Hello,

We are a consumer brand for science toys, and a contract factory makes our kits. We want a solar-powered robot kit for children from eight. It should build into four things: a two-legged walking robot, a dinosaur, a beetle and a drill vehicle. Please design the walking robot now. The other three follow later and should reuse its drive, its solar unit and most of its body, so leave places where their extra pieces can go on. In the vehicle, the same drive has to turn a drill.

There must be no battery. We already buy a solar panel for other toys and want to keep it: 40 x 25 x 2.5 mm, 1.5 V and 0.09 W (60 mA) in full sun, with two solder pads on its back. On a smooth, level table in full sun, the robot should cover a metre within a minute. Each leg should step at least once every three seconds, so that it looks like walking. Its arms should stay where a child sets them.

It should stand no more than 120 mm tall and 100 mm wide, whatever its arms and legs are doing, and weigh no more than 75 g. Children build it by hand, without tools, screws or glue, and take it apart again for the next form. They will carry it about by its limbs and wires. A limb that is pulled should come off whole and go back on, and the wires should stay connected.

We plan 200,000 kits a year. The contents of the box, without packaging, should cost us no more than 5 US dollars from the factory.

The factory is an ordinary toy maker. It has plastics moulding, printing, painting, soldering and hand assembly, and suppliers nearby for stampings, wire goods, turned parts, springs, screws, die castings, stickers, rubber, electronics and small motors.

Kind regards,
Product manager, science toys

# The design

**What 0.09 W has to move**

At the 75 g limit the robot weighs 0.74 N, and I size the drive for one leg carrying all of it. The panel gives 60 mA. A 6 x 12 mm coreless motor runs on 40 mA at 8,000 rpm, with 0.04 mN m, and gives about 0.07 mN m when stalled on this panel. Two such motors, one for each leg, would need 80 mA. So there is one motor, and everything that moves by itself is geared to it. That also serves the price: no second motor, switch or controller.

**Stepping legs on driven wheels**

Legs that only step need a long stride. A metre a minute is 16.7 mm/s. At 29 turns a minute, with a stride of two crank diameters a turn, the crank radius would have to be 8.6 mm. Lifting 0.74 N on that radius takes 6.4 mN m before friction, and the drive runs at about 6.5.

I therefore separate the look from the travel. A 3 mm crank lifts each leg, and a toothed wheel in each foot, 28.8 mm across, drives along the table. Depending on which leg's wheel grips, the speed is (14.4 ± 3) mm x 3.05 rad/s, or 35 to 53 mm/s. Small free rollers at toe and heel stand 0.4 mm clear of the table, so most of the weight stays on the driven wheels while the rollers steady the robot fore and aft.

**Four stages, neither three nor five**

At the weight limit, lifting takes 0.74 N x 3 mm = 2.2 mN m. Friction on the 11.6 mm hip, at a coefficient of 0.5, adds 0.5 x 0.74 x 5.8 = 2.1 mN m.

| Stages | Ratio | Torque | Steps a minute |
|---|---|---|---|
| Three | 72 : 1 | 3.4 mN m at stall | 111 |
| Four | 274 : 1 | 6.5 mN m running, 11.5 at stall | 29 |
| Five | 1,043 : 1 | not needed | 8 |

Three stages, at 68 % efficiency, stall under these 4.3 mN m, and five step too slowly. Four stages at 60 % efficiency carry them and step fast enough; the further friction is counted at the end.

In a straight row the gears would put the motor 38.4 mm from the output. Folded back and forth between two shafts, the distance is 19.1 mm. The three middle gears are then identical, with 38 and 10 teeth at module 0.4, and share one mould. The gears are acetal, which runs dry on steel. The gearbox is the torso, with the motor across the chest.

**Keeping the legs upright**

The upper wheel sits 3 mm off centre on the output shaft. The leg hangs on a ring inside it that is concentric with the teeth, so the upper wheel keeps its distance from the wheel in the foot while the leg circles.

Something must stop the leg from swinging. A second shaft, 15.8 mm from the first, turns at the same speed the other way and carries a crank pin in each wall. The pin slides in a fork on the leg.

With an upright fork, the pin would at worst push on a lever of 7.1 mm, while friction worked against it on 8.8 mm. At a coefficient of 0.5 only 2.7 mm would be left, and friction at the hip itself, 0.5 x 5.8 = 2.9 mm, would use that up and lock the leg. I turn the second crank by 72 degrees, so that the pin's path leans to 54 degrees and points almost at the hip. The lever is then 9.7 to 21.7 mm, and the pin's friction acts on only 0.6 mm.

The second shaft also drives the drill's socket at the nape through a crown gear. It idles in this form.

**Hubs and wheels that go on one way only**

The two cranks of a pair must stand opposite each other, and a child fits them. The ends of both geared shafts are hexagons, 2 mm across flats, with one corner left out, so hubs and wheels go on one way only. Sunk arrows on the two output gears meet when the legs are in time.

Turning these shafts and milling the flats would take a second operation on 400,000 pieces a year. Cold heading forms the ends and the long shaft's collar from wire. The three plain 2 mm shafts are cut from drawn wire. Shafts and gears run in plain moulded bores. Bushes would add cost, and even at stall the output gear's teeth carry only 11.5 / 8 = 1.4 N.

**Mouldings that grip and let go**

At 200,000 kits the body is injection moulded in ABS, with walls mostly 1.1 to 1.3 mm thick and about a degree of draft. A plain press fit would ask for closer moulding. Instead each socket guides its peg loosely and grips it with three pointed ribs, 0.1 mm tight and 1.2 mm long, which bed in at the first assembly. I estimate 14 N to push on or pull off.

Arms and foot wheels snap on over beads with a 35 degree back slope, so a hard pull releases them. The arm's split 4 mm peg springs in a 3.9 mm land. Both are held to ±0.036 mm, which leaves at least 0.028 mm of squeeze to hold the arm where it is set.

**A roof for the panel, and two wires**

On the robot's back the panel would stand nearly upright and miss a high sun. On the head it lies 8 degrees from level and loses 1 % of overhead light. It sits on two foam strips in a seat of 25.6 x 41.3 mm.

The panel and motor are soldered together at the factory, so a child never makes a connection. The 0.6 mm leads wind one and a half times round a bar in the head, where the panel presses on them across a 0.5 mm gap. They are pinched again to 0.5 mm in the gearbox seam, go round a post and are wedged behind a pin on their way to the motor.

**Building it**

1. The factory presses on the motor pinion and output gears, feeds the motor through the head shell and sticks down the panel.
2. The right housing lies flat as a tray. A crank hub, the motor, two shafts, three gears, the long shaft, the short shaft with the second hub, and the drill shaft go in.
3. The left housing closes it with three pins.
4. Claws, neck brackets, face, head and jaws follow.
5. Then come the legs with their feet and wheels, the shoulders and the arms.

To reach the gears, the builder pulls these off in reverse. Pegs, lugs and sockets for the other forms are already on the body.

**Check against the brief**

- **Height, 120 mm:** met. It is 103 mm standing, and about 111 with an arm raised while the robot rocks at the top of a step.
- **Width, 100 mm:** met when upright, with 88.4 mm over the hands. It comes to about 99 when it rocks 8 degrees with one arm up and the other down, and play in the arms could use up the rest; to be tested. If it does, the hands must be made flatter.
- **Mass, 75 g:** estimated at 55 to 62 g; to be weighed.
- **A step every three seconds:** 2.1 seconds at the motor's running speed; to be tested in sun.
- **A metre in a minute:** 19 to 29 seconds, depending on which wheel grips; to be tested, since the robot waddles and one wheel or the other slips.
- **The given panel, no battery:** met. Shade stops the robot at once.
- **Arms stay as set:** squeeze remains at both tolerance limits. Whether 0.028 mm carries the arm's weight is still to be worked out; if it doesn't, the land must be made narrower. Creep of the ABS is to be tested.
- **Hand assembly and rebuilding:** no tools, screws or loose glue for the child; the discs on the wheels are self-adhesive. Wear of the ribs is to be tested. The upper wheels need about 35 N, which is stiff for a child, because that grip alone keeps the legs on. This stays open: if eight-year-olds can't manage it, the wheels need looser ribs and a snap.
- **Limbs come off whole, wires hold:** to be tested.
- **Other three forms:** attachment points and drill drive are there; their own pieces are still to be designed.
- **5 dollars:** not costed; the factory has to price the parts list before release. One motor, repeated gears, moulded bearings and headed shafts serve it.

The thinnest margin is torque. I estimate 3.5 to 6 mN m on average and just under 10 at the peak, against 6.5 and 11.5. With 6 against 6.5, that doesn't yet show that the drive is strong enough. ABS rubbing on ABS at the hips causes much of the load, because housings, legs and wheels share one tinted resin. The torque must be measured on moulded parts, and if it is too high, the legs must change to acetal. The gears can also still be meshed in the wrong place if a child ignores the arrows; a feature that blocks this isn't in the model yet and must be added.

design.py (build123d, millimetres) builds the pieces and their assembly, and ends with product, the parts list, where each made piece names the folder of its shop programs. Its other words: bodies: what moves as one, the first standing still; joins: how the copies of a body hold; joints: a tree, each at 0 in the pose drawn; loops: pins that close a linkage; couples: gears, screws, belts and cables; rolls: how it runs on the floor; cables: drawn only; order: each copy with the way it comes from, and how far; show: about six seconds of the product at work; along: threaded on before the wire is fixed; wobbles: wheels off centre; yearly: how many are made in a year; spec: the ratings, loads, sizes and flows of such a product; drives: what moves each axis; tolerances: datums, sizes and fits that matter, by piece. Part 1 of 2:

FILE: design.py
"""Four-in-one solar robot kit, built as the biped."""
import functools
from math import acos, atan2, cos, degrees, hypot, pi, radians, sin, tan

from build123d import *

# x runs to the robot's left and -y is forward. Side outlines are (y, z), some with a corner radius as a third number.


def polar(start, length, angle):
    return (start[0] + length * cos(radians(angle)), start[1] + length * sin(radians(angle)))


# Mouldings
WALL = 1.3
RIB = 1.2
DRAFT, SLIM_DRAFT = 1, 0.6  # of walls; of ribs, pegs and sockets
LEAD = 0.3  # lead-in of pegs and sockets
GRIP, SLIP = 0.04, 0.14  # ribs are so much tighter than the steel that they hold or the leg that they square, and a socket's hole between them so much wider
PILOT = 0.06  # the same round a keyed shaft or a tab, where the hole keeps the piece square
GRIP_W, GRIP_R = 0.25, 0.5  # a rib's crest in a round hole, and on a flat
PEG_GRIP, PEG_GRIP_W, TAB_GRIP_R, PEG_GRIP_L = 0.1, 0.1, 0.15, 1.2  # on moulded pegs and tabs, and in the upper wheels, the ribs are tighter and finer, and bed in
TIGHT = 0.08  # ribs of the gears that the factory presses on for good
PLAY, SNUG, FINE = 0.25, 0.15, 0.08  # a running bore is so much larger than its shaft: idle pivots, moulded journals, steel shafts
FLOAT = 0.15  # of gears, shafts and wheels along their axes, each way

# Gear train, 274 : 1, about the long shaft
MODULE = 0.4
PRESSURE_ANGLE = 20
SHIFT = 0.3  # plus on pinions, minus on wheels
BACKLASH, TOPPING = 0.08, 0.03
MOTOR_TEETH, PINION_TEETH, GEAR_TEETH, OUTPUT_TEETH, CROWN_TEETH, DRILL_TEETH = 8, 10, 38, 40, 24, 12
FIRST_ANGLE, SECOND_ANGLE, MOTOR_ANGLE, DRILL_ANGLE = 140, 68, 152, 55
OUTPUT_STEP = 360 / OUTPUT_TEETH
SHORT_ANGLE = 6.25 * OUTPUT_STEP  # with the quarter step a tooth meets a gap of the same gear, turned over
GUIDE_TURN = -8 * OUTPUT_STEP  # the short shaft's key against the long one's: each crank pin then slides in line with its hip
LONG_AT = (0, 0)
FIRST_AT = polar(LONG_AT, MODULE * (PINION_TEETH + OUTPUT_TEETH) / 2, FIRST_ANGLE)
SECOND_AT = polar(FIRST_AT, MODULE * (PINION_TEETH + GEAR_TEETH) / 2, SECOND_ANGLE)
MOTOR_AT = polar(FIRST_AT, MODULE * (MOTOR_TEETH + GEAR_TEETH) / 2, MOTOR_ANGLE)
SHORT_AT = polar(LONG_AT, MODULE * (OUTPUT_TEETH - 2 * SHIFT), SHORT_ANGLE)
GEAR_FACE, PINION_FACE, GEAR_COLLAR, GEAR_COLLAR_D = 1.2, 2.4, 0.5, 3.2
GEAR_END = GEAR_FACE + PINION_FACE + GEAR_COLLAR
GEAR_WEB_D, GEAR_RECESS = (4, 12.4), 0.3  # the gates lie in recesses, below every face that runs
GEAR_X, GEAR_STEP = 0.3, 2.1  # the first yellow gear, and from one to the next
OUTPUT_X, OUTPUT_FACE, HUB_D, HUB_SHOULDER_D, HUB_END = 6.5, 1.4, 4.4, 6, 11.6
OUTPUT_DIMPLE_AT, OUTPUT_DIMPLE_D = (-4.2, 0), 2
ARROW = [(4, -1.2), (7, 0), (4, 1.2)]  # timing mark
MOTOR_PINION_X, MOTOR_PINION_L, MOTOR_PINION_BORE = 0.3, 3, 0.77
MOTOR_PINION_BAND = (-0.04, 0.02)  # limits of its bore
CROWN_X, CROWN_FLOOR = -MODULE * (DRILL_TEETH / 2 + SHIFT), -1.4 * MODULE
CROWN_BACK, CROWN_FACE = 1.2, 1.2
CROWN_HUB = OUTPUT_X + OUTPUT_FACE + CROWN_X + CROWN_FLOOR - CROWN_BACK  # reaches the crank hub
DRILL_START, DRILL_PINION_L = 3.4, 5  # along the drill axis, from the short shaft
DRILL_RIBS, DRILL_RIB_W, DRILL_NOSE = (9.4, 14), 6, 28
SOCKET_START, SOCKET_STEM_D, SOCKET_D, SOCKET_END, SOCKET_BORE = 14.8, 4.2, 6.4, 33.3, 4.2
SOCKET_COLLAR, SOCKET_COLLAR_D, SOCKET_HEX, SOCKET_GRIP_L = (25.4, 26.6), 8, 3.4, 4
SHAFT_D, SHAFT_L, SHAFT_X = 2, 18, -8.1
SHAFT_SEAT_D, SHAFT_END_ROOM, SEAT_PIP_X = 2.02, 0.35, 11.2  # the two gear shafts are shut in between the halves, and don't hold them apart
HEX, SHORT_L, LONG_L, HEX_GRIP_L = 2, 22, 36, 2
SHANK_D, POINT = 2.6, (0.45, 0.6)  # the geared shafts' round middle, and their pointed ends across and along
SHORT_SHANK = (CROWN_X + CROWN_FLOOR, 2 * OUTPUT_X + OUTPUT_FACE - HUB_END)  # from the crown gear to the output gear
LONG_SHANK = (-HUB_END, OUTPUT_X)  # from the right wheel to the output gear
LONG_COLLAR_D, LONG_COLLAR_L, BEARING_X = 3.8, 1, (7.6, 11.3)

# Motor and panel
MOTOR_D, MOTOR_L, MOTOR_X = 6, 12, -0.4
MOTOR_SHAFT_D, MOTOR_SHAFT_L, MOTOR_NOSE_D = 0.8, 3.7, 2.2
TAG_ANGLE, TAG_R, TAG_GAP = 25, 3.6, 1.1  # the motor's solder tags
PANEL_L, PANEL_W, PANEL_T, PANEL_Y = 40, 25, 2.5, 0
PANEL_LINES, PAD_X, PAD_Y = 9, 2, 12.4
FOAM_L, FOAM_W, FOAM_T, FOAM_AT = 19, 4.5, 1, (10, 6.5)
WIRE_D = 0.6
PINCH, CAPSTAN_D = 0.5, 3.2  # strain relief: each lead is squeezed in such a gap, and wound round a bar

# Wheels and cranks
WHEEL_MODULE, WHEEL_TEETH = 0.8, 34
WHEEL_R = WHEEL_MODULE * (WHEEL_TEETH + 2) / 2
WHEEL_PITCH = WHEEL_MODULE * WHEEL_TEETH + 0.2  # the robot's weight closes the joints' play by so much
HIP = WHEEL_R + WHEEL_PITCH  # the long shaft above the floor
ROW, WHEEL_RIB, WHEEL_LIP = 3, 1.2, 0.3
WHEEL_W = 2 * ROW + WHEEL_RIB
RIM_R, RIM_IN_R, RIM_ROOM_R, WHEEL_RECESS = 12.3, 11, 11.5, 0.6
WHEEL_SLOT, WHEEL_SLOT_R = (2, 6), 6.6
UPPER_X, LOWER_X = 14.6, 19.3
CRANK = 3
ECCENTRIC_D, SLEEVE_D, SLEEVE_X = 11.6, 14.2, 19.45  # the hip: the leg's sleeve reaches into the wheel
CAM_D, CAM_H, CAM_PEG_D, CAM_PEG_L, CAM_PEG_AT = 15.6, 1.8, 2.4, 3.8, (CRANK, 6.3)
CRANK_D, CRANK_FLANGE_D, CRANK_X, CRANK_PIN_D, CRANK_PIN_L = 10, 11.6, (OUTPUT_X + OUTPUT_FACE, 8.15, 9.05, 11), 3.2, 3
DISC_D, DISC_T, DISC_HOLE, DISC_NOTCH = 20, 0.5, 7.6, (3, 4)  # a notch's depth and width
CAM_DISC_D, CAM_DISC_HOLE, CAM_DISC_GAP = 14.6, 6.4, 3.2

# Gearbox halves, about the long shaft
TORSO = [(-23.2, 10), (-7.5, -10.2), (6.5, -10.2), (18.5, 6), (22, 13.5), (27.5, 21), (25.5, 28.5), (17, 31.5), (-1.3, 31.5), (-17.8, 16.8), (-21.8, 14.6)]
NAPE = [(-0.5, 29), (12, 22), (24, 19), (31, 25.5), (31, 31.9), (19, 40.3), (12, 38.4), (3, 34.3)]
TORSO_X, NAPE_X, BEVEL = 10.5, 7.5, 1.5
POSTS, POST_D, POST_PIN_D = [(11, -0.6), (26.5, 28), (-3.6, 25.9)], 4.2, 2
MOTOR_BOSS_X, CRADLE_X = 13.6, 3
RING_D = (13.6, 16)  # the leg slides on this ring
FRONT_PEG, REAR_PEG = ((-12.5, 16.3), 3.6, 19), ((22.2, 24), 4, 21)  # place, diameter, end
EYE_AT, EYE_D, EYE_X, EYE_BAR_D = (-20, 19), 4.8, (3, 5), 2.6
FORK_LUG = [(-19, 5.5), (-22.2, 3), (-21.4, 2), (-19.8, 3.2), (-18.8, 1.9), (-20.4, 0.7), (-19.6, -0.3), (-16.3, 2.2)]
FORK_LUG_X = (6, 8.2)
BELLY_LUG, BELLY_LUG_X = [(-10.6, -5.6), (-12.8, -7.4, 0.6), (-10.2, -10.8, 0.6), (-7.8, -9)], 3
CLAW_AT, CLAW_LUG_D, CLAW_LUG_X, CLAW_PIN_D = (24.2, 11.6), 5, 3, 2.4
SIGHT_HOLES = [((-10.5, -0.5), 2), ((-5.5, 21), 2.4), ((16.5, 21.5), 2.4)]
WINDOW_AT, WINDOW = (-10, 11), 2.2
HOOK, HOOK_AT, HOOK_ANGLE, HOOK_X = [(0, -0.5), (0, 2.3, 0.6), (4.2, 2.3), (4.2, 1.2), (1.1, 1.2), (1.1, -0.5)], (-10, 23.7), 42, 1
NOTCH_AT, NOTCH, NOTCH_ANGLE = (6.5, 35.3), 1.6, 25  # the closed halves pinch the leads here, one behind the other
CAPSTAN_AT, LEAD_PIN_D, LEAD_PIN_ANGLE, LEAD_X = (4.2, 23.4), 1.6, 110, 5  # the leads' way to the motor
SHOULDER_PINS, SHOULDER_PIN_D = [(2, 27.6), (9, 27.6)], 3.2

# Head, about the middle of its rim
HEAD_AT, HEAD_PITCH = (6.2, 83.6), 8
HEAD_ROWS = [  # z, nose, front corner, cheek, rear corner, tail
    (0, -26.6, (17.5, -24.7), 19.4, (15.7, 23.6), 25),
    (10, -25.6, (17.1, -23.6), 19, (15.3, 23.3), 24.6),
    (20, -23, (15.7, -21.1), 18.5, (14.7, 22.6), 23.8)]
CHEEK_Y, HEAD_CORNER = (-14, 2), 2
CREASE_Z, CREASE_X, CREASE_LEAN = 11, (18.8, 17), 28
CROWN_LINE = [(-28, 16.2), (-3.8, 16.2, 1.5), (-1, 19.4, 1.5), (9, 18.9, 60), (27, 16.2)]
RIM_LINE = [(-28, 0), (-5, 0), (0, 5.4), (8, 5.4), (14, 9.4), (27, 8.2)]
SEAT_W, SEAT_Y, SEAT_Z = 25.6, (-20.3, 21), 13.7
FLANK_Y, FLANK_Z = (-16, 6), 14.9  # the flanks are cored beside the seat
WINDOWS = [(-13.7, 21, 9.4), (2.5, 15, 9), (14.5, 15, 9)]  # y, width, length
HEAD_SOCKET_AT, HEAD_SOCKET_D, HEAD_SOCKET_Z = (9, -5.6), 6.2, 3.8
HEAD_PEG_D, HEAD_PEG_L = 3.6, 5.2
MID_SOCKET, MID_SOCKET_HOLE = (6.2, 4.8), (3.8, 2.4)
BROW_W, BROW_H, SEAM_Y, RIM_NOTCH_Y, BADGE_AT, BADGE_R = 15, 3.6, 1.2, -8.5, (0.6, 15), 2.7
BAR_Y, RIM_NOTCH_D = 16.8, 3.2
CLIP_Y, CLIP_L, CLIP_H, CLIP_SLOT = 17.8, 3.2, 3, 1.4  # guides the two leads
WINDER_AT, WINDER_L = (8.5, SEAT_Z + FOAM_T - PINCH - CAPSTAN_D / 2), 7  # the leads are wound round this bar, and the panel presses them on it

# Neck brackets, face and jaws, in the head's frame
NECK = [(-8, -6.5), (-3, -7.5), (6, -8.4), (15.5, -7), (15.5, -2.5), (8, 4.8), (1, 4.8), (-2, 3.8), (-8, 3.8)]
NECK_X, NECK_T, NECK_PINS, NECK_PIN_D = NAPE_X, 3, [(6.5, -6), (13, -4.6)], 2.6
JAW_AT, JAW_DROOP, JAW_PEG_D, JAW_BAR_D, JAW_BAR_X = (4.2, 2), 32, 3.6, 6, 19
KNEE, KNEE_PEG_D, KNEE_BAR_D, KNEE_X = 11.5, 2.8, 4.8, 19
KNEE_AT = polar(JAW_AT, -KNEE, JAW_DROOP)
FACE = [(-14.4, 3.2), (-14.4, -4.6), (-6.6, -6), (-6.3, -13.4), (0, -14.3), (6.3, -13.4), (6.6, -6), (14.4, -4.6), (14.4, 3.2)]
MOUTH_Z, MOUTH_NOSE, MOUTH_SWEEP = -6.6, -15, 22
FACE_NOSE, FACE_SWEEP, FACE_BACK = -15.6, 12, [(-9.6, -16), (-8.3, -2.8), (-1, 4)]
FACE_PEG_Z, FACE_PEG_D, FACE_SOCKET_D = -1.2, 2.6, 5
JAW_SIDE = [(-30, -3.2), (1.5, -3.8, 2.5), (4.6, -0.5, 2), (4, 8.6, 2), (-6, 9.2, 2), (-12, 3.1, 1.5), (-30, 3.1)]
JAW_OUT = [(7, -28.4), (21.2, -26.8, 3), (24.6, -14.5, 10), (25, 7)]
JAW_IN = [(19.9, 7), (19.9, -12), (16.8, -21), (7, -21.8)]
JAW_RING_D, JAW_RING_X, JAW_HOOK_W = 7, 26.8, 6.4
EAR_AT, EAR_D, EAR_HOLE, EAR_STEP, EAR_X = (12.8, 1.2), 5, 2.4, 9.6, (20.6, 25.2, 26.8)

# Shoulders, about the long shaft; arms and claws about their pivots
SHOULDER = [(-4.6, 22.8, 1.6), (2.5, 22.2), (6, 18, 3), (14.4, 18, 3), (14.7, 29, 1.6), (9.6, 33.7, 1.6), (6, 33.8, 3), (-4.6, 30.8, 1.6)]
SHOULDER_X, SHOULDER_RELIEF = (TORSO_X, 27.4), (14.8, -0.5, 25.8)
ARM_AT, ARM_PEG_D, ARM_X = (9, 23), 4, 28.5
ARM_SWINGS = (-12, 0)
ARM_BEAD, ARM_BEAD_W, ARM_PEG_X, ARM_SLIT, ARM_SLIT_X, ARM_LAND = 0.26, 1.4, 37.8, 1.4, 30, (3.9, 1.2)
ARM_BAND = (-0.036, 0.036)  # limits of the peg, and of the land that it springs against
DOME = [(-4.5, 15.8, 5), (-15.4, 8.5, 12), (-18.2, -3, 14), (-15.6, -12, 4), (-4, -15.4, 3), (9.6, 5.2, 2.5), (3, 12.2, 12)]
DOME_X, DOME_R, DOME_TOP = 39.6, 30, (-2, 0)
ARM_BOSS_D, ARM_HOLE_D, ARM_HOLE_X = 8, 5.6, 35.9
BEAD_RAMP, BEAD_CREST = 35, 0.4  # the back of a split peg's bead slopes so, and lets go to a pull of about 10 N
LEVER = [(-7.4, 12.6), (-13.6, 25.2), (-16.6, 23.4), (-12.2, 9.4)]
LEVER_X, TEE_AT, TEE_D, TEE_X, TEE_PEG_D = (30.6, 33.6), (-15.1, 24.3), 4.4, (27.1, 34.4, 37.4), 2.6
SHIN = [(2, -6), (-4.4, -14.5), (-5.8, -21.5, 5), (-10.6, -24.6), (-10.6, -26.6), (1.8, -27, 1), (8.4, -10.5, 3)]
SHIN_ROOM = [(2.6, -9.5), (-3, -16), (-4.7, -22.4), (-7.4, -24.6), (-7.4, -25.5), (0.9, -25.7), (6.6, -11.4)]
TOES, TOE, TOE_X = [(-5.2, -27.3), (-2.6, -27.3), (0, -27.3)], (1.2, 2.4), 31.5
SHIN_X, TAB_AT, TAB, TAB_L = 34.5, (-1.8, -22), (1.5, 4), 3
CLAW = [(-1.6, -2, 1), (3.5, -3, 1), (7.4, 1.5), (6.4, 2.4), (4.8, 0.9), (3.8, 1.9), (5.2, 3.6), (4.2, 4.6), (1, 2, 1), (-0.4, 2.4, 0.6)]
CLAW_T = 4

# Hand blade: x outward from its open side, z from its broad end
HAND_X, HAND_LEAN, HAND_TAB_Z, HAND_L = 28.8, 46, 20, 31
HAND_W, HAND_TIP_W, HAND_RIDGE_X, HAND_RIDGE_W, HAND_ROOF = 11.4, 3.6, 15.4, 2.6, 25
HAND_OPEN = [(0, 0), (0, 6.2), (5.9, 9.4), (5.9, 23.6), (11.6, HAND_L)]
HAND_BACK = [(13, HAND_L), (HAND_RIDGE_X + 0.6, 24), (HAND_RIDGE_X + 0.6, 0.3)]
HAND_SLOT, HAND_NICK_Z, HAND_NOTCH, HAND_WALL = (1.8, 9, 1.3), 23.4, (4.5, 3.8), 1.1

# Legs, about their eccentrics; feet about the floor under the axle
LEG_X, LEG_T, LEG_W, LEG_EYE_D, LEG_BLOCK_X = 11.5, 2.4, 9, 16, 16.5
LEG_BLOCK_W, LEG_END = 8.4, 11.4  # its end lies so far under the axle
GUIDE_ANGLE = 90 + GUIDE_TURN / 2  # the fork leans back along the crank pin's way, so that it can't jam
GUIDE_L, GUIDE_W, GUIDE_SLOT = 20, (12, 8), (-6.4, 7.7)  # its width at root and tip; its slot, from the middle of the pin's way, takes the pin at any timing
AXLE_D, AXLE_ROOT_D, AXLE_SHOULDER_D, AXLE_BEAD, AXLE_BEAD_W, AXLE_X = 4.8, 5.6, 7, 0.35, 2.2, (25, 27.6)
AXLE_SLIT, AXLE_SLIT_X, AXLE_GROOVE_X = (1.6, 2.2), 18.6, (10.2, 17.2)  # the slit at its root and its tip
FOOT_KEY_D, FOOT_KEY_H = 1.4, 3  # two ribs hold the leg's end, and keep the foot square to it
SOLE, FOOT_TOP = 2, 21
TOE_PLANS = [[(8, -4.8), (8, -25, 1.6), (16, -27.8, 15), (23.2, -25, 1.6), (25, -15.2), (16.2, -15.2), (16.2, -4.8)],
             [(9.4, -5.1), (9.2, -24, 1.6), (15.5, -26.4, 11), (21.4, -24, 1.6), (21.4, -15.6), (15.2, -15.6), (15.2, -5.1)]]
TOE_LINE = [(-29, 5.9), (-16, 12.9, 50), (-4, 18.2)]
WEB_X, WEB_L, WEB_Z = (8.9, 11.3), 12, 17.6
INSTEP, INSTEP_W = [(-15, SOLE), (-14.2, SOLE + 1), (3.6, SOLE + 1), (4.4, SOLE)], 4.6
HEEL_PLAN = [(7.6, 4.8), (16.2, 4.8), (16.2, 19), (8.2, 19)]
HEEL_BEVEL = (13, 35)  # above this height its inner flank leans in
HEEL_LINE = [(4, 17.8), (10, 20.2, 1.5), (20, 9.5)]
HEEL_POCKET = (3, 3.6, (12.6, 14.4))
SPUR_PLAN = [(9.4, 14.6), (23, 14.6), (23, 24.2, 1.5), (9.4, 24.2, 1.5)]
SPUR_LINE = [(14, 11), (25, 8.6)]
HEEL_PEG_AT, HEEL_PEG_D, HEEL_PEG_X = (20.6, 6.4), 2.6, 6.6
ROLLER_D, ROLLER_W, ROLLER_PIN_D, ROLLER_L = 8.4, 1.8, 2, 6.6
ROLLER_X, ROLLER_YS, ROLLER_BARB = 16.2, (-21.2, 21.4), 0.5
ROLLER_Z = ROLLER_D / 2 + 0.4  # toe and heel stand clear, so that the weight stays on the driven wheel
ROLLER_SLOT, CROSS_W, CROSS_L, CROSS_Z = ROLLER_W + 0.4, ROLLER_PIN_D + PLAY, ROLLER_L + 0.3, 6.8
BARB_Z = ROLLER_Z - CROSS_W / 2


def side(x):
    return Plane.YZ.offset(x)


def level(z):
    return Plane.XY.offset(z)


def outline(points):
    """A polygon; a point's third number rounds that corner."""
    with BuildSketch() as sketch:
        Polygon(*[p[:2] for p in points], align=None)
        for point in points:
            if len(point) > 2:
                fillet(sketch.vertices().sort_by_distance((*point[:2], 0))[0], point[2])
    return sketch.sketch


def inset(points, by):
    """The polygon with every side moved inward."""
    turn = 1 if sum(a[0] * b[1] - b[0] * a[1] for a, b in zip(points, points[1:] + points[:1])) > 0 else -1
    moved = []
    for before, point, after in zip(points[-1:] + points[:-1], points, points[1:] + points[:1]):
        a, b = (Vector(p[1] - q[1], q[0] - p[0]).normalized() * turn for p, q in ((before, point), (point, after)))
        shift = (a + b) * by / (1 + a.dot(b))
        moved.append((point[0] + shift.X, point[1] + shift.Y, *(max(r - by, 0.3) for r in point[2:])))
    return moved


def disc(d, at=(0, 0)):
    with BuildSketch() as sketch:
        with Locations(at):
            Circle(d / 2)
    return sketch.sketch


def oblong(w, h, at=(0, 0), angle=0):
    with BuildSketch() as sketch:
        with Locations(at):
            Rectangle(w, h, rotation=angle)
    return sketch.sketch


def hexagon(across, at=(0, 0)):
    with BuildSketch() as sketch:
        with Locations(at):
            RegularPolygon(across / 2, 6, major_radius=False)
    return sketch.sketch


def under(line, floor):
    """All that lies between a line and the given height."""
    return outline([*line, (line[-1][0], floor), (line[0][0], floor)])


def peg(d, length, fit=3):
    """A peg along z: a drafted shank, a straight end that fits, and a lead-in."""
    shank = length - fit
    root = [(d / 2 + shank * tan(radians(SLIM_DRAFT)), 0), (d / 2, shank)] if shank > 0 else [(d / 2, 0)]
    with BuildPart() as part:
        revolve(Plane.XZ * outline([(0, 0), *root, (d / 2, length - LEAD), (d / 2 - LEAD, length), (0, length)]), Axis.Z)
    return part.part


def bore(d, depth, fit=3):
    """The room of a plain bore along z: a lead-in, a drafted mouth, and a straight end that fits."""
    mouth = max(depth - fit - LEAD, 0)
    wide = d / 2 + mouth * tan(radians(SLIM_DRAFT))
    with BuildPart() as part:
        revolve(Plane.XZ * outline([(0, 0), (wide + LEAD, 0), *([(wide, LEAD)] if mouth else []), (d / 2, LEAD + mouth), (d / 2, depth), (0, depth)]), Axis.Z)
    return part.part


def socket(d, depth, reach, grip=PEG_GRIP_L, tight=PEG_GRIP, crest=PEG_GRIP_W):
    """The room of a push fit along z for a peg that goes in so far: a drafted bore that pilots it, and three pointed ribs that grip its end.
    The boss springs between the ribs, so that they last through rebuilding."""
    start, r, mouth = reach - LEAD - grip, (d - tight) / 2, (d + SLIP) / 2 + depth * tan(radians(SLIM_DRAFT))
    with BuildPart() as part:
        revolve(Plane.XZ * outline([(0, 0), (mouth + LEAD, 0), (mouth, LEAD), ((d + SLIP) / 2, depth), (0, depth)]), Axis.Z)
        with BuildSketch(level(start)):
            with PolarLocations(r - crest / 2, 3, 30):
                Polygon((0, 0), (0.5, -0.5), (0.5, 0.5), align=None)
            Circle(r, mode=Mode.SUBTRACT)
        extrude(amount=depth - start, mode=Mode.SUBTRACT)
    return part.part


def keyed(more=0):
    """The corners of a geared shaft's end: a hexagon less its corner at +y, so that a hub goes on one way only. Key"""
    return inset([polar((0, 0), HEX / 2 / cos(radians(30)), a) for a in (30, 150, 210, 270, 330)], -more)


def keyed_socket(depth, start, tight=GRIP, rib=GRIP_R):
    """The room for a keyed end along z. From `start` on, two ribs on the key and one on each flat opposite grip it without backlash."""
    key_x, key_y = keyed()[0]
    crest = rib - tight / 2
    with BuildPart() as part:
        extrude(outline(keyed(PILOT / 2)), depth)
        with BuildSketch(level(start)):
            with Locations([(way * key_x / 2, key_y + crest) for way in (1, -1)] + [polar((0, 0), HEX / 2 + crest, a) for a in (240, 300)]):
                Circle(rib)
        extrude(amount=depth - start, mode=Mode.SUBTRACT)
        loft([outline(keyed(PILOT / 2 + 0.1)), level(0.2) * outline(keyed(-0.1))], ruled=True)
    return part.part


def bead(r, catch, height, end, width):
    """Two beads on a split peg along x, toward +y and -y: a ramp at the back, a crest and a long lead-in."""
    crest = catch + height / tan(radians(BEAD_RAMP))
    with BuildPart() as part:
        revolve(outline([(catch, 0), (catch, r), (crest, r + height), (crest + BEAD_CREST, r + height), (end, r - LEAD), (end, 0)]), Axis.X)
        extrude(side(catch) * oblong(4 * r, width), end - catch, mode=Mode.INTERSECT)
    return part.part


def downward(z):
    return Plane((0, 0, z), x_dir=(-1, 0, 0), z_dir=(0, 0, -1))


def outward(x, at):
    return Plane((x, *at), x_dir=(0, 1, 0), z_dir=(1, 0, 0))


def inward(x, at):
    return Plane((x, *at), x_dir=(0, 1, 0), z_dir=(-1, 0, 0))


def border(faces):
    """The edges round a patch of faces."""
    edges = [edge for face in faces for edge in face.edges()]
    return [edge for edge in edges if sum(edge.is_same(other) for other in edges) == 1]


def mirrored(piece):
    with BuildPart() as part:
        add(piece.mirror(Plane.YZ))
    return part.part


def teeth(count, shift, module=MODULE, backlash=BACKLASH, less=0):
    """An involute gear's outline, with a tooth on +x; `less` comes off it all round."""
    angle = radians(PRESSURE_ANGLE)
    pitch = module * count / 2
    base, tip, root = pitch * cos(angle), pitch + module * (1 + shift) - less, pitch - module * (1.25 - shift) - less
    if count < 12:
        tip -= TOPPING  # small pinions are topped, to keep a land
    start = max(base, root)

    def half(r):
        lean = acos(base / r)
        return degrees((module * (pi / 2 + 2 * shift * tan(angle)) - backlash / 2 - 2 * less) / (2 * pitch) + tan(angle) - angle - tan(lean) + lean)

    def spots(*places):
        return [polar((0, 0), r, a) for r, a in places]

    step, edges = 360 / count, []
    for a in (k * step for k in range(count)):
        for way in (-1, 1):
            edges.append(Edge.make_three_point_arc(*spots(*[(r, a + way * half(r)) for r in (start, (start + tip) / 2, tip)])))
            if start > root:
                edges.append(Edge.make_line(*spots((root, a + way * half(start)), (start, a + way * half(start)))))
        edges.append(Edge.make_three_point_arc(*spots((tip, a - half(tip)), (tip, a), (tip, a + half(tip)))))
        edges.append(Edge.make_three_point_arc(*spots((root, a + half(start)), (root, a + step / 2), (root, a + step - half(start)))))
    with BuildSketch() as sketch:
        make_face(edges)
    return sketch.sketch


def meshing(turn, count, toward, other):
    """How a gear of `other` teeth stands that lies `toward` a gear of `count` teeth, turned by `turn`."""
    return toward + 180 + 180 / other + (toward - turn) * count / other


# ---- Gears and shafts, each along z


def make_motor_pinion():
    with BuildPart() as part:
        extrude(teeth(MOTOR_TEETH, SHIFT), MOTOR_PINION_L)
        add(bore(MOTOR_PINION_BORE, MOTOR_PINION_L), mode=Mode.SUBTRACT)
    return part.part


def make_compound_gear():
    """It runs between the plain middle of its face and a plain collar."""
    with BuildPart() as part:
        extrude(teeth(GEAR_TEETH, -SHIFT), GEAR_FACE)
        extrude(level(GEAR_FACE) * teeth(PINION_TEETH, SHIFT), PINION_FACE)
        extrude(level(GEAR_END) * disc(GEAR_COLLAR_D), -GEAR_COLLAR)
        extrude(disc(GEAR_WEB_D[1]) - disc(GEAR_WEB_D[0]), GEAR_RECESS, mode=Mode.SUBTRACT)
        add(bore(SHAFT_D + FINE, GEAR_END, 4), mode=Mode.SUBTRACT)
    return part.part


def make_output_gear():
    """On the long shaft its hub runs in the left wall."""
    shoulder, end = TORSO_X - WALL - FLOAT - OUTPUT_X, HUB_END - OUTPUT_X
    with BuildPart() as part:
        extrude(Rot(0, 0, SHORT_ANGLE) * teeth(OUTPUT_TEETH, -SHIFT), OUTPUT_FACE)
        extrude(level(OUTPUT_FACE) * disc(HUB_SHOULDER_D), shoulder - OUTPUT_FACE)
        add(level(shoulder) * peg(HUB_D, end - shoulder))
        for z, angle in ((OUTPUT_FACE - GEAR_RECESS, SHORT_ANGLE), (0, GUIDE_TURN - SHORT_ANGLE)):
            extrude(Rot(0, 0, angle) * (level(z) * outline(ARROW)), GEAR_RECESS, mode=Mode.SUBTRACT)
        extrude(disc(OUTPUT_DIMPLE_D, OUTPUT_DIMPLE_AT), GEAR_RECESS, mode=Mode.SUBTRACT)
        for mouth in (level(0), downward(end)):
            add(mouth * keyed_socket(end / 2, 0, TIGHT), mode=Mode.SUBTRACT)
    return part.part


def make_crown_gear():
    """Its pitch plane is z = 0, and its teeth stand toward +z."""
    pitch_r = MODULE * CROWN_TEETH / 2
    floor, top, slope = CROWN_FLOOR, 0.8 * MODULE, tan(radians(PRESSURE_ANGLE + 5))
    half = pi * MODULE / 4 - BACKLASH
    tooth = [(-half + floor * slope, floor), (half - floor * slope, floor), (half - top * slope, top), (-half + top * slope, top)]
    with BuildPart() as part:
        extrude(level(floor) * disc(2 * (pitch_r + CROWN_FACE)), -CROWN_BACK)
        extrude(level(floor - CROWN_BACK) * disc(HUB_D), -CROWN_HUB, taper=DRAFT)
        for k in range(CROWN_TEETH):
            extrude(Rot(0, 0, k * 360 / CROWN_TEETH) * (side(pitch_r - 0.2) * outline(tooth)), CROWN_FACE)
        add(downward(floor) * keyed_socket(CROWN_BACK + CROWN_HUB, CROWN_BACK + CROWN_HUB - HEX_GRIP_L), mode=Mode.SUBTRACT)
    return part.part


def make_drill_pinion():
    with BuildPart() as part:
        extrude(teeth(DRILL_TEETH, SHIFT), DRILL_PINION_L)
        add(downward(DRILL_PINION_L) * socket(SHAFT_D, DRILL_PINION_L, DRILL_PINION_L, SOCKET_GRIP_L, GRIP, GRIP_W), mode=Mode.SUBTRACT)
    return part.part


def make_drill_socket():
    """Its collar lies behind the gearbox's nose, and a hexagon in its cup drives the bit."""
    under, over, end = (along - SOCKET_START for along in (*SOCKET_COLLAR, SOCKET_END))
    seat = DRILL_START + SHAFT_L - SOCKET_START
    with BuildPart() as part:
        extrude(level(under) * disc(SOCKET_STEM_D + 0.2), -under, taper=SLIM_DRAFT)
        extrude(level(under) * disc(SOCKET_COLLAR_D), over - under)
        extrude(level(over) * disc(SOCKET_D), end - over, taper=SLIM_DRAFT)
        add(downward(end) * bore(SOCKET_BORE, 2), mode=Mode.SUBTRACT)
        extrude(level(end - 2) * hexagon(SOCKET_HEX), over + 2 - end, taper=SLIM_DRAFT, mode=Mode.SUBTRACT)
        extrude(level(over) * disc(SHAFT_D), seat + RIB - over, taper=DRAFT, mode=Mode.SUBTRACT)
        add(socket(SHAFT_D, seat, seat, SOCKET_GRIP_L, GRIP, GRIP_W), mode=Mode.SUBTRACT)
    return part.part


def make_round_shaft():
    with BuildPart() as part:
        extrude(disc(SHAFT_D), SHAFT_L)
        chamfer(part.edges().filter_by(GeomType.CIRCLE), 0.2)
    return part.part


def shaft_profile(length, shank, collar=()):
    """Half the section (r, z) of a geared shaft, before its ends get their flats."""
    r, end = HEX / 2 / cos(radians(30)), length / 2
    return [(0, -end), (r - POINT[0], -end), (r, POINT[1] - end), (r, shank[0]), (SHANK_D / 2, shank[0]), *collar,
            (SHANK_D / 2, shank[1]), (r, shank[1]), (r, end - POINT[1]), (r - POINT[0], end), (0, end)]


def long_collar():
    """Runs against the right wall's bearing."""
    face = FLOAT - BEARING_X[0]
    return [(SHANK_D / 2, face), (LONG_COLLAR_D / 2, face), (LONG_COLLAR_D / 2, face + LONG_COLLAR_L), (SHANK_D / 2, face + LONG_COLLAR_L)]


def geared_shaft(length, shank, collar=()):
    """Gears and wheels go onto its keyed ends until they meet the round middle."""
    with BuildPart() as part:
        revolve(Plane.XZ * outline(shaft_profile(length, shank, collar)), Axis.Z)
        for shoulder, way in zip(shank, (-1, 1)):
            extrude(level(shoulder) * (disc(2 * SHANK_D) - outline(keyed(-0.001))), way * length, mode=Mode.SUBTRACT)
    return part.part


def make_short_shaft():
    return geared_shaft(SHORT_L, SHORT_SHANK)


def make_long_shaft():
    return geared_shaft(LONG_L, LONG_SHANK, long_collar())


def make_crank_hub():
    """Runs in the gearbox wall on the short shaft."""
    boss, flange, journal, face = CRANK_X
    with BuildPart() as part:
        extrude(level(boss) * disc(HUB_D), flange - boss)
        extrude(level(flange) * disc(CRANK_FLANGE_D), journal - flange)
        extrude(level(journal) * disc(CRANK_D), face - journal)
        chamfer(part.edges().group_by(Axis.Z)[-1], LEAD)
        add(Pos(-CRANK, 0, face) * peg(CRANK_PIN_D, CRANK_PIN_L))
        add(level(boss) * keyed_socket(face - boss, face - boss - POINT[1] - HEX_GRIP_L), mode=Mode.SUBTRACT)
    return part.part


# ---- Wheels: z = 0 is the inner face of the teeth


WEB_TOP = WHEEL_W - WHEEL_RECESS
WEB_UNDER = WEB_TOP - WALL


@functools.cache
def wheel_rim():
    """Two rows of teeth on either side of a rib, and the web."""
    with BuildPart() as row:
        loft([level(z) * teeth(WHEEL_TEETH, 0, WHEEL_MODULE, 2 * BACKLASH, 0.03 + z * tan(radians(DRAFT))) for z in (0, ROW)], ruled=True)
    with BuildPart() as part:
        extrude(level(ROW) * disc(2 * WHEEL_R), WHEEL_RIB, taper=DRAFT)
        add([level(ROW + WHEEL_RIB) * row.part, Pos(0, 0, ROW) * Rot(180, 0, 0) * row.part])
        extrude(level(WHEEL_W) * disc(2 * RIM_R), WHEEL_LIP)
        extrude(level(WHEEL_W + WHEEL_LIP) * disc(2 * RIM_IN_R), -WHEEL_LIP - WHEEL_RECESS, taper=15, mode=Mode.SUBTRACT)
        extrude(disc(2 * RIM_ROOM_R), WEB_UNDER, taper=DRAFT, mode=Mode.SUBTRACT)
    return part.part


def make_upper_wheel():
    """Its shaft is CRANK off the middle; the leg hangs on the ring inside, which is concentric with the teeth."""
    shaft, end, shoulder = (CRANK, 0), HUB_END - UPPER_X, SLEEVE_X + FLOAT - UPPER_X
    cam_top, depth = WEB_TOP + CAM_H, LONG_L / 2 + LEAD - HUB_END
    root = ECCENTRIC_D + 2 * (shoulder - end - LEAD) * tan(radians(SLIM_DRAFT))
    with BuildPart() as part:
        add(wheel_rim())
        revolve(Plane.XZ * outline([(0, end), (ECCENTRIC_D / 2 - LEAD, end), (ECCENTRIC_D / 2, end + LEAD), (root / 2, shoulder), (0, shoulder)]), Axis.Z)
        extrude(level(WEB_UNDER) * disc(SLEEVE_D), shoulder - WEB_UNDER)  # thrust face for the leg's sleeve
        extrude(level(WEB_TOP) * disc(CAM_D, shaft), CAM_H, taper=DRAFT)  # cam and peg for the other forms
        extrude(level(end) * disc(ECCENTRIC_D - 2 * RIB), WEB_UNDER - end, taper=SLIM_DRAFT, mode=Mode.SUBTRACT)
        extrude(level(WEB_UNDER) * (disc(CAM_D - 2 * WALL, shaft) - disc(SLEEVE_D + 0.2) - oblong(CAM_D, CAM_D, (CRANK - CAM_D / 2, 0))), CAM_H, mode=Mode.SUBTRACT)
        extrude(level(WEB_UNDER) * (disc(CAM_D - 2 * WALL, shaft) & disc(ECCENTRIC_D - 2 * RIB - 0.3)), CAM_H, mode=Mode.SUBTRACT)
        extrude(level(end) * disc(HUB_D, shaft), cam_top - WALL - end, taper=-SLIM_DRAFT)
        add(Pos(*CAM_PEG_AT, cam_top) * peg(CAM_PEG_D, CAM_PEG_L, 1))
        extrude(level(cam_top) * disc(HUB_D + 1.4, shaft), 0.8)
        extrude(level(cam_top + 0.8) * disc(HUB_D - 1.2, shaft), -CAM_H - 0.8, taper=DRAFT, mode=Mode.SUBTRACT)
        extrude(level(cam_top) * disc(HEX + 0.2, shaft), end + depth + RIB - cam_top, taper=DRAFT, mode=Mode.SUBTRACT)
        add(Pos(*shaft, end) * keyed_socket(depth, depth - LEAD - POINT[1] - HEX_GRIP_L, PEG_GRIP, TAB_GRIP_R), mode=Mode.SUBTRACT)  # this grip keeps the leg on
    return part.part


def make_lower_wheel():
    hub, floor = LEG_BLOCK_X + FLOAT - LOWER_X, AXLE_X[0] - 0.05 - LOWER_X
    with BuildPart() as part:
        add(wheel_rim())
        extrude(level(WEB_UNDER) * disc(DISC_HOLE + 1.6), -WALL, taper=DRAFT)
        extrude(level(WEB_UNDER) * disc(AXLE_D + 2.7), hub - WEB_UNDER, taper=DRAFT)
        extrude(level(WEB_TOP) * disc(DISC_HOLE - 0.6), floor - WEB_TOP, taper=DRAFT, mode=Mode.SUBTRACT)
        add(level(hub) * bore(AXLE_D + SNUG, floor - hub), mode=Mode.SUBTRACT)
        for way in (1, -1):  # for the other forms
            extrude(level(WEB_UNDER) * oblong(*WHEEL_SLOT, (way * WHEEL_SLOT_R, 0)), WALL, mode=Mode.SUBTRACT)
    return part.part


def make_wheel_disc():
    with BuildPart() as part:
        with BuildSketch():
            Circle(DISC_D / 2)
            Circle(DISC_HOLE / 2, mode=Mode.SUBTRACT)
            with PolarLocations(DISC_D / 2, 3, 60):
                Rectangle(2 * DISC_NOTCH[0], DISC_NOTCH[1], mode=Mode.SUBTRACT)
        extrude(amount=DISC_T)
    return part.part


def make_cam_disc():
    with BuildPart() as part:
        with BuildSketch():
            Circle(CAM_DISC_D / 2)
            Circle(CAM_DISC_HOLE / 2, mode=Mode.SUBTRACT)
            with Locations((0, CAM_DISC_D / 2)):
                Rectangle(CAM_DISC_GAP, CAM_DISC_D, mode=Mode.SUBTRACT)
        extrude(amount=DISC_T)
    return part.part


def make_roller():
    with BuildPart() as part:
        extrude(disc(ROLLER_D), ROLLER_W / 2, both=True)
        fillet(part.edges().filter_by(GeomType.CIRCLE), 0.5)
        extrude(disc(ROLLER_PIN_D), ROLLER_L / 2, both=True)
        chamfer(part.edges().filter_by(lambda e: abs(e.center().Z) > ROLLER_L / 2 - 0.01), LEAD / 2)
    return part.part


# ---- Gearbox

HEAD = Pos(0, *HEAD_AT) * Rot(-HEAD_PITCH, 0, 0)
NECK_HOLES = [tuple((HEAD * Pos(0, *at)).position - Vector(0, 0, HIP))[1:] for at in NECK_PINS]


@functools.cache
def gearbox_body(wall):
    """The left half, less so much wall."""
    with BuildPart() as part:
        for points, width in ((TORSO, TORSO_X), (NAPE, NAPE_X)):
            with BuildPart() as block:
                extrude(side(0) * outline(inset(points, wall)), width - wall, taper=DRAFT)
                chamfer(block.faces().sort_by(Axis.X)[-1].edges(), BEVEL - 0.55 * wall)
    return part.part


def eye_outline():
    with BuildSketch() as sketch:
        add([disc(EYE_D, EYE_AT), oblong(EYE_D - 0.8, EYE_D - 1, polar(EYE_AT, EYE_D / 2 - 0.4, -50), -50)])
    return sketch.sketch


def lead_notch():
    return oblong(NOTCH, 4, NOTCH_AT, NOTCH_ANGLE)


@functools.cache
def gearbox_half():
    """What the two halves share, drawn as the left one."""
    inner = TORSO_X - WALL
    drill = Plane((0, *SHORT_AT), x_dir=(1, 0, 0), z_dir=(0, *polar((0, 0), 1, DRILL_ANGLE)))
    with BuildPart() as part:
        add(gearbox_body(0))
        extrude(side(0) * disc(EYE_BAR_D, EYE_AT), EYE_X[0])
        extrude(side(EYE_X[0]) * eye_outline(), EYE_X[1] - EYE_X[0])
        extrude(side(EYE_X[1]) * disc(EYE_BAR_D - 0.4, EYE_AT), -1, mode=Mode.SUBTRACT)
        extrude(side(FORK_LUG_X[0]) * outline(FORK_LUG), FORK_LUG_X[1] - FORK_LUG_X[0], taper=DRAFT)
        extrude(side(0) * outline(BELLY_LUG), BELLY_LUG_X)
        extrude(side(0) * disc(CLAW_LUG_D, CLAW_AT), CLAW_LUG_X)
        extrude(side(0) * oblong(CLAW_LUG_D - 1, CLAW_LUG_D - 1, polar(CLAW_AT, 2.5, 155), 155), CLAW_LUG_X)
        extrude(side(0) * (Pos(*HOOK_AT) * Rot(0, 0, HOOK_ANGLE) * outline(HOOK)), HOOK_X)  # takes the leads' slack in the low forms
        add(gearbox_body(WALL), mode=Mode.SUBTRACT)
        add(inward(CLAW_LUG_X, CLAW_AT) * socket(CLAW_PIN_D, CLAW_LUG_X, CLAW_LUG_X - 0.2), mode=Mode.SUBTRACT)
        for at, d, end in (FRONT_PEG, REAR_PEG):  # for the other forms
            add(outward(TORSO_X - 0.5, at) * peg(d, end - TORSO_X + 0.5, 1))
            extrude(side(end) * disc(d - 2, at), -3 * (d - 2), taper=SLIM_DRAFT, mode=Mode.SUBTRACT)
        boss = MOTOR_D / 2 + RIB
        revolve(level(MOTOR_AT[1]) * Pos(0, MOTOR_AT[0]) * outline([(inner, 0), (inner, boss + 0.15), (MOTOR_BOSS_X, boss + 0.08, 0.5), (MOTOR_BOSS_X, 0)]), Axis((0, *MOTOR_AT), (1, 0, 0)))
        extrude(side(TORSO_X) * (disc(RING_D[1], LONG_AT) - disc(RING_D[0], LONG_AT)), BEARING_X[1] - TORSO_X)
        extrude(side(inner) * disc(CAPSTAN_D + 0.1, CAPSTAN_AT), -inner, taper=SLIM_DRAFT)  # the leads make a turn round this post
        for at in POSTS:
            extrude(side((NAPE_X if at[0] > 20 else TORSO_X) - RIB) * disc(POST_D, at), RIB - (NAPE_X if at[0] > 20 else TORSO_X), taper=SLIM_DRAFT)
        for along in DRILL_RIBS:  # bearings of the drill shaft
            extrude(side(inner) * oblong(RIB + 0.1, DRILL_RIB_W, polar(SHORT_AT, along, DRILL_ANGLE), DRILL_ANGLE), -inner, taper=SLIM_DRAFT)
        extrude(drill.offset(DRILL_START) * disc(SHAFT_D + 0.2), SHAFT_L, mode=Mode.SUBTRACT)
        extrude(drill.offset(DRILL_NOSE) * disc(SOCKET_D + PLAY), 2 * WALL, both=True, mode=Mode.SUBTRACT)
        for places, d, face in ((SHOULDER_PINS, SHOULDER_PIN_D, TORSO_X), (NECK_HOLES, NECK_PIN_D, NAPE_X)):
            for at in places:
                extrude(side(face - WALL) * disc(d + 2 * RIB, at), WALL - 3, taper=DRAFT)
                add(inward(face, at) * socket(d, 3, 3), mode=Mode.SUBTRACT)
        add(outward(inner, SHORT_AT) * bore(CRANK_D + SNUG, WALL), mode=Mode.SUBTRACT)
        for at, d in SIGHT_HOLES:
            extrude(side(TORSO_X) * disc(d, at), -WALL, mode=Mode.SUBTRACT)
        extrude(side(0) * lead_notch(), PINCH / 2, mode=Mode.SUBTRACT)
    return part.part


def make_left_housing():
    """The gear side, with the pins that close the gearbox."""
    inner = TORSO_X - WALL
    with BuildPart() as part:
        add(gearbox_half())
        for at, steps in ((FIRST_AT, 2), (SECOND_AT, 1)):  # bosses that limit the gears' float
            end = GEAR_X + steps * GEAR_STEP + GEAR_END + FLOAT
            extrude(side(inner) * disc(POST_D, at), end - inner, taper=DRAFT)
            extrude(side(TORSO_X) * disc(POST_D, at), SEAT_PIP_X - TORSO_X)
            add(outward(end, at) * bore(SHAFT_SEAT_D, SHAFT_X + SHAFT_L + SHAFT_END_ROOM - end, 2.2), mode=Mode.SUBTRACT)
        extrude(side(TORSO_X) * disc(HUB_D + 2 * WALL, LONG_AT), BEARING_X[1] - TORSO_X)  # bearing of the output gear's hub
        add(outward(inner, LONG_AT) * bore(HUB_D + SNUG, BEARING_X[1] - inner), mode=Mode.SUBTRACT)
        extrude(side(inner) * disc(MOTOR_D + 0.2, MOTOR_AT), MOTOR_BOSS_X - RIB - inner, taper=DRAFT, mode=Mode.SUBTRACT)
        extrude(side(MOTOR_BOSS_X) * oblong(2.2, 2.2, MOTOR_AT, DRILL_ANGLE), -RIB, mode=Mode.SUBTRACT)
        extrude(side(MOTOR_BOSS_X - RIB) * oblong(1.8, 1.8, polar(MOTOR_AT, MOTOR_D / 2 + 0.2, 180)), MOTOR_X + 0.2 - MOTOR_BOSS_X + RIB, taper=SLIM_DRAFT)  # shuts the motor in
        for at in POSTS:
            add(inward(0, at) * peg(POST_PIN_D, 3))
    return part.part


def make_right_housing():
    """The motor side, drawn as a left half and mirrored."""
    inner, tail = TORSO_X - WALL, MOTOR_L - MOTOR_X
    channel = polar(MOTOR_AT, MOTOR_D / 2, TAG_ANGLE)
    with BuildPart() as part:
        add(gearbox_half())
        for at, steps in ((FIRST_AT, 0), (SECOND_AT, 1)):
            end = FLOAT - GEAR_X - steps * GEAR_STEP
            extrude(side(inner) * disc(POST_D, at), end - inner, taper=SLIM_DRAFT)
            add(outward(end, at) * bore(SHAFT_SEAT_D, -SHAFT_X - end, 2.2), mode=Mode.SUBTRACT)
        extrude(side(BEARING_X[0]) * disc(SHANK_D + 2 * WALL, LONG_AT), BEARING_X[1] - BEARING_X[0])  # bearing of the long shaft
        add(outward(BEARING_X[0], LONG_AT) * bore(SHANK_D + FINE, BEARING_X[1] - BEARING_X[0], 4), mode=Mode.SUBTRACT)
        extrude(side(inner) * disc(LEAD_PIN_D, polar(SECOND_AT, (POST_D + LEAD_PIN_D) / 2 + PINCH - 0.1, LEAD_PIN_ANGLE)), LEAD_X - 1 - inner, taper=SLIM_DRAFT)  # wedges the leads, away from the gears
        extrude(side(inner) * oblong(LEAD_PIN_D, RIB, polar(SECOND_AT, (POST_D + PINCH) / 2, LEAD_PIN_ANGLE), LEAD_PIN_ANGLE), LEAD_X + 0.7 - inner, taper=SLIM_DRAFT)  # floor of that gap
        extrude(side(TORSO_X) * oblong(WINDOW, WINDOW, WINDOW_AT, DRILL_ANGLE), -WALL, mode=Mode.SUBTRACT)
        extrude(side(0.2) * oblong(POST_D, 2 * POST_D, polar(SECOND_AT, -POST_D / 2, SECOND_ANGLE), SECOND_ANGLE), -2 * GEAR_STEP, mode=Mode.SUBTRACT)  # clears the first gear
        extrude(side(inner) * disc(MOTOR_D + 2 * RIB + 0.2, MOTOR_AT), CRADLE_X - inner, taper=DRAFT)  # the motor's cradle
        extrude(side(inner) * oblong(5, 5, channel, TAG_ANGLE), MOTOR_BOSS_X - inner, taper=DRAFT)
        add(outward(CRADLE_X, MOTOR_AT) * Rot(0, 0, TAG_ANGLE + 30) * socket(MOTOR_D, tail - CRADLE_X, tail - CRADLE_X, 6, GRIP, GRIP_W), mode=Mode.SUBTRACT)
        extrude(side(CRADLE_X) * oblong(3.2, 2.8, channel, TAG_ANGLE), tail + 0.2 - CRADLE_X, taper=SLIM_DRAFT, mode=Mode.SUBTRACT)  # for the leads
        extrude(side(MOTOR_BOSS_X) * oblong(2.2, 2.2, MOTOR_AT, DRILL_ANGLE), tail - MOTOR_BOSS_X, taper=-2 * DRAFT, mode=Mode.SUBTRACT)
        for at in POSTS:
            add(outward(0, at) * socket(POST_PIN_D, 3.3, 3), mode=Mode.SUBTRACT)
            extrude(side(3.3) * disc(POST_PIN_D - 0.3, at), 2.6, taper=DRAFT, mode=Mode.SUBTRACT)
    return mirrored(part.part)


@functools.cache
def make_left_claw():
    """The dinosaur's forearm, which stays on the gearbox's back."""
    with BuildPart() as part:
        extrude(side(CLAW_LUG_X) * outline(CLAW), CLAW_T, taper=DRAFT)
        extrude(side(CLAW_LUG_X + CLAW_T) * disc(2, (1.6, -0.6)), -CLAW_T / 2, mode=Mode.SUBTRACT)
        add(inward(CLAW_LUG_X, (0, 0)) * peg(CLAW_PIN_D, CLAW_LUG_X - 0.2))
    return part.part


def make_right_claw():
    return mirrored(make_left_claw())

# ---- Head


def head_plan(row, wall):
    z, nose, (front_x, front_y), cheek, (rear_x, rear_y), tail = row
    flank = [(front_x - wall, front_y + wall), *[(cheek - wall, y) for y in CHEEK_Y], (rear_x - wall, rear_y - wall)]
    other = [(-x, y) for x, y in flank]
    with BuildSketch(level(z)) as sketch:
        with BuildLine():
            Polyline(*flank)
            Polyline(*other)
            ThreePointArc(other[0], (0, nose + wall), flank[0])
            ThreePointArc(other[-1], (0, tail - wall), flank[-1])
        make_face()
        corners = sketch.vertices().sort_by(Axis.Y)
        fillet([*corners[:2], *corners[-2:]], HEAD_CORNER - wall)
        fillet(sketch.vertices().filter_by(lambda v: abs(v.Y - CHEEK_Y[1]) < 0.01), 40)
        fillet(sketch.vertices().filter_by(lambda v: abs(v.Y - CHEEK_Y[0]) < 0.01), 6)
    return sketch.sketch


@functools.cache
def head_body(wall):
    """The skull without its crown and rim lines, less so much wall; its flanks lean in above the crease."""
    def flanks(z):
        lean = (z - CREASE_Z) * tan(radians(CREASE_LEAN)) + wall / cos(radians(CREASE_LEAN))
        half = [(CREASE_X[0] - lean, -30), (CREASE_X[0] - lean, CHEEK_Y[1]), (CREASE_X[1] - lean, 27)]
        return level(z) * outline(half + [(-x, y) for x, y in half[::-1]])

    with BuildPart() as part:
        loft([head_plan(row, wall) for row in HEAD_ROWS])
        loft([flanks(-1), flanks(21)], ruled=True, mode=Mode.INTERSECT)
    return part.part


def make_head_shell():
    ceiling, top, nose = SEAT_Z - WALL, CROWN_LINE[0][1], HEAD_ROWS[1][1]
    badge_x = CREASE_X[0] - (BADGE_AT[1] - CREASE_Z) * tan(radians(CREASE_LEAN))
    with BuildPart() as room:
        add(head_body(WALL))
        with BuildPart(mode=Mode.SUBTRACT):
            extrude(level(ceiling) * oblong(50, 60), 10)
            for way in (1, -1):
                extrude(level(ceiling) * oblong(8, FLANK_Y[1] - FLANK_Y[0], (way * (SEAT_W / 2 + RIB + 4), sum(FLANK_Y) / 2)), FLANK_Z - ceiling, mode=Mode.SUBTRACT)
    with BuildPart() as part:
        add(head_body(0))
        extrude(side(0) * under(CROWN_LINE, -1), 25, both=True, mode=Mode.INTERSECT)
        fillet(border(part.faces().filter_by(lambda f: f.normal_at().Z > 0.6)), 0.9)
        add(room.part, mode=Mode.SUBTRACT)
        extrude(side(0) * under(RIM_LINE, -1), 25, both=True, mode=Mode.SUBTRACT)
        extrude(side(0) * disc(RIM_NOTCH_D, (RIM_NOTCH_Y, 0)), 25, both=True, mode=Mode.SUBTRACT)
        extrude(level(SEAT_Z) * oblong(SEAT_W, SEAT_Y[1] - SEAT_Y[0], (0, sum(SEAT_Y) / 2)), 8, taper=-DRAFT, mode=Mode.SUBTRACT)
        for y, width, length in WINDOWS:
            extrude(level(SEAT_Z) * oblong(width, length, (0, y)), -WALL, mode=Mode.SUBTRACT)
        extrude(level(SEAT_Z) * oblong(WINDOWS[-1][1] + 1, RIB, (0, BAR_Y)), -WALL)  # the motor goes through in front of this bar
        extrude(side(0) * disc(CAPSTAN_D, WINDER_AT), WINDER_L / 2, both=True)
        extrude(level(SEAT_Z) * oblong(CLIP_SLOT + 2 * RIB, CLIP_L, (0, CLIP_Y)), -WALL)
        for way in (1, -1):
            extrude(level(ceiling) * oblong(RIB, CLIP_L, (way * (CLIP_SLOT + RIB) / 2, CLIP_Y)), -CLIP_H, taper=SLIM_DRAFT)
        extrude(level(ceiling) * oblong(*MID_SOCKET, (0, HEAD_SOCKET_AT[1])), HEAD_SOCKET_Z + 1 - ceiling, taper=DRAFT)
        extrude(level(HEAD_SOCKET_Z + 1) * oblong(*MID_SOCKET_HOLE, (0, HEAD_SOCKET_AT[1])), SEAT_Z, taper=DRAFT, mode=Mode.SUBTRACT)
        loft([level(top - BROW_H) * oblong(BROW_W - 3, 2, (0, nose - 0.6)), level(top + 0.1) * oblong(BROW_W, 6, (0, nose + 0.2))], ruled=True, mode=Mode.SUBTRACT)
        for way in (1, -1):
            at = (way * HEAD_SOCKET_AT[0], HEAD_SOCKET_AT[1])
            extrude(level(ceiling) * disc(HEAD_SOCKET_D + 0.2, at), HEAD_SOCKET_Z - ceiling, taper=DRAFT)
            add(Pos(*at, HEAD_SOCKET_Z) * socket(HEAD_PEG_D, HEAD_PEG_L, HEAD_PEG_L - 0.1), mode=Mode.SUBTRACT)
            extrude(level(HEAD_SOCKET_Z + HEAD_PEG_L) * disc(HEAD_PEG_D - 0.4, at), ceiling - HEAD_SOCKET_Z - HEAD_PEG_L, taper=DRAFT, mode=Mode.SUBTRACT)
            extrude(level(0) * oblong(1.6, 1, (way * (HEAD_ROWS[1][3] + 0.55), SEAM_Y)), 14, taper=-DRAFT, mode=Mode.SUBTRACT)  # the cheek's seam
            lean = radians(CREASE_LEAN - 4)
            with BuildSketch(Plane((way * (badge_x - 0.28), *BADGE_AT), x_dir=(0, way, 0), z_dir=(way * cos(lean), 0, sin(lean)))):
                RegularPolygon(BADGE_R, 5, rotation=90)  # seat of the dinosaur's eye
            extrude(amount=2, mode=Mode.SUBTRACT)
    return part.part


def make_foam_strip():
    with BuildPart() as part:
        extrude(oblong(FOAM_W, FOAM_L), FOAM_T)
    return part.part


def panel_metal():
    """The cells' collector lines, and the two solder pads on the back."""
    with BuildPart() as part:
        with BuildSketch(level(PANEL_T)):
            with GridLocations((PANEL_W - 8) / (PANEL_LINES - 1), 1, PANEL_LINES, 1):
                Rectangle(0.2, PANEL_L - 7)
            with Locations((0, PANEL_L / 2 - 3.5)):
                Rectangle(PANEL_W - 7, 1)
        extrude(amount=-0.2)
        for way in (1, -1):
            extrude(disc(3, (way * PAD_X, PAD_Y)), 0.2)
    return part.part


def make_solar_panel():
    with BuildPart() as part:
        extrude(oblong(PANEL_W, PANEL_L), PANEL_T)
        fillet(part.edges().group_by(Axis.Z)[-1], 1.8)
        add(panel_metal(), mode=Mode.SUBTRACT)
    return part.part


def make_panel_conductors():
    return panel_metal()


def make_motor_can():
    with BuildPart() as part:
        extrude(disc(MOTOR_D), -MOTOR_L)
        fillet(part.edges().group_by(Axis.Z)[-1], 0.4)
        extrude(disc(MOTOR_NOSE_D), 0.5)
        for way in (1, -1):
            extrude(level(-MOTOR_L) * oblong(2 * (TAG_R - MOTOR_D / 2) + 0.8, 0.8, (TAG_R - 0.6, way * TAG_GAP / 2)), 0.3)
        extrude(level(0.5) * disc(MOTOR_SHAFT_D + 0.06), 1.5 - MOTOR_L, mode=Mode.SUBTRACT)
    return part.part


def make_motor_shaft():
    with BuildPart() as part:
        extrude(level(MOTOR_SHAFT_L) * disc(MOTOR_SHAFT_D), 2 - MOTOR_L - MOTOR_SHAFT_L)
        chamfer(part.edges().group_by(Axis.Z)[-1], 0.1)
    return part.part


@functools.cache
def make_left_neck():
    """Pins into the gearbox."""
    face, middle = NECK_X + NECK_T, HEAD_SOCKET_AT[0]
    with BuildPart() as part:
        extrude(side(NECK_X) * outline([(*p, 0.8) for p in NECK]), NECK_T)
        for at in NECK_PINS:
            add(inward(NECK_X, at) * peg(NECK_PIN_D, 3))
        add(Pos(*HEAD_SOCKET_AT, NECK[-1][1] - 0.5) * peg(HEAD_PEG_D, HEAD_PEG_L + 0.4, 6))
        add(Plane((middle, NECK[0][0] + 0.5, FACE_PEG_Z), z_dir=(0, -1, 0)) * peg(FACE_PEG_D, 4, 5))
        extrude(side(face) * disc(JAW_BAR_D - 0.4, JAW_AT), JAW_BAR_X - face, taper=DRAFT)
        add(outward(JAW_BAR_X, JAW_AT) * peg(JAW_PEG_D, JAW_OUT[-1][0] - JAW_BAR_X))
        extrude(side(NECK_X) * disc(JAW_BAR_D - 2 * WALL - 0.4, JAW_AT), JAW_BAR_X - WALL - NECK_X, taper=DRAFT, mode=Mode.SUBTRACT)
        extrude(side(face) * disc(KNEE_BAR_D, KNEE_AT), KNEE_X - face, taper=DRAFT)
        add(outward(KNEE_X, KNEE_AT) * peg(KNEE_PEG_D, 3))
        extrude(side(NECK_X) * disc(KNEE_BAR_D - 2 * WALL, KNEE_AT), KNEE_X - 2 * WALL - NECK_X, taper=DRAFT, mode=Mode.SUBTRACT)
    return part.part


def make_right_neck():
    return mirrored(make_left_neck())


def prow(nose, sweep):
    """A plan that is pointed toward the front."""
    back = nose + 20 * tan(radians(sweep))
    return outline([(0, nose), (20, back), (20, 5), (-20, 5), (-20, back)])


def face_body(wall):
    """The mask, less so much wall; it is open at the top and the back."""
    front = [(x, z + (3 if wall and z > 0 else 0)) for x, z in inset(FACE, wall)]
    with BuildPart() as part:
        extrude(Plane.XZ * outline(front), 1 - FACE_NOSE, taper=SLIM_DRAFT)
        with BuildPart(mode=Mode.INTERSECT):
            extrude(level(MOUTH_Z + wall) * prow(FACE_NOSE + wall, FACE_SWEEP), 20)
            extrude(level(MOUTH_Z + wall) * prow(MOUTH_NOSE + wall, MOUTH_SWEEP), -20)
    return part.part


def face_back():
    return side(0) * outline([*FACE_BACK, (FACE_BACK[-1][0], 30), (30, 30), (30, -30), (FACE_BACK[0][0], -30)])


def make_face_mask():
    with BuildPart() as part:
        add(face_body(0))
        add(face_body(RIB), mode=Mode.SUBTRACT)
        extrude(face_back(), 20, both=True, mode=Mode.SUBTRACT)
        for way in (1, -1):  # sockets for the necks' pegs
            mouth = Plane((way * HEAD_SOCKET_AT[0], NECK[0][0], FACE_PEG_Z), z_dir=(0, -1, 0))
            extrude(mouth * disc(FACE_SOCKET_D), 5.1, taper=-DRAFT)
            add(mouth * socket(FACE_PEG_D, 3.9, 3.5), mode=Mode.SUBTRACT)
    return part.part
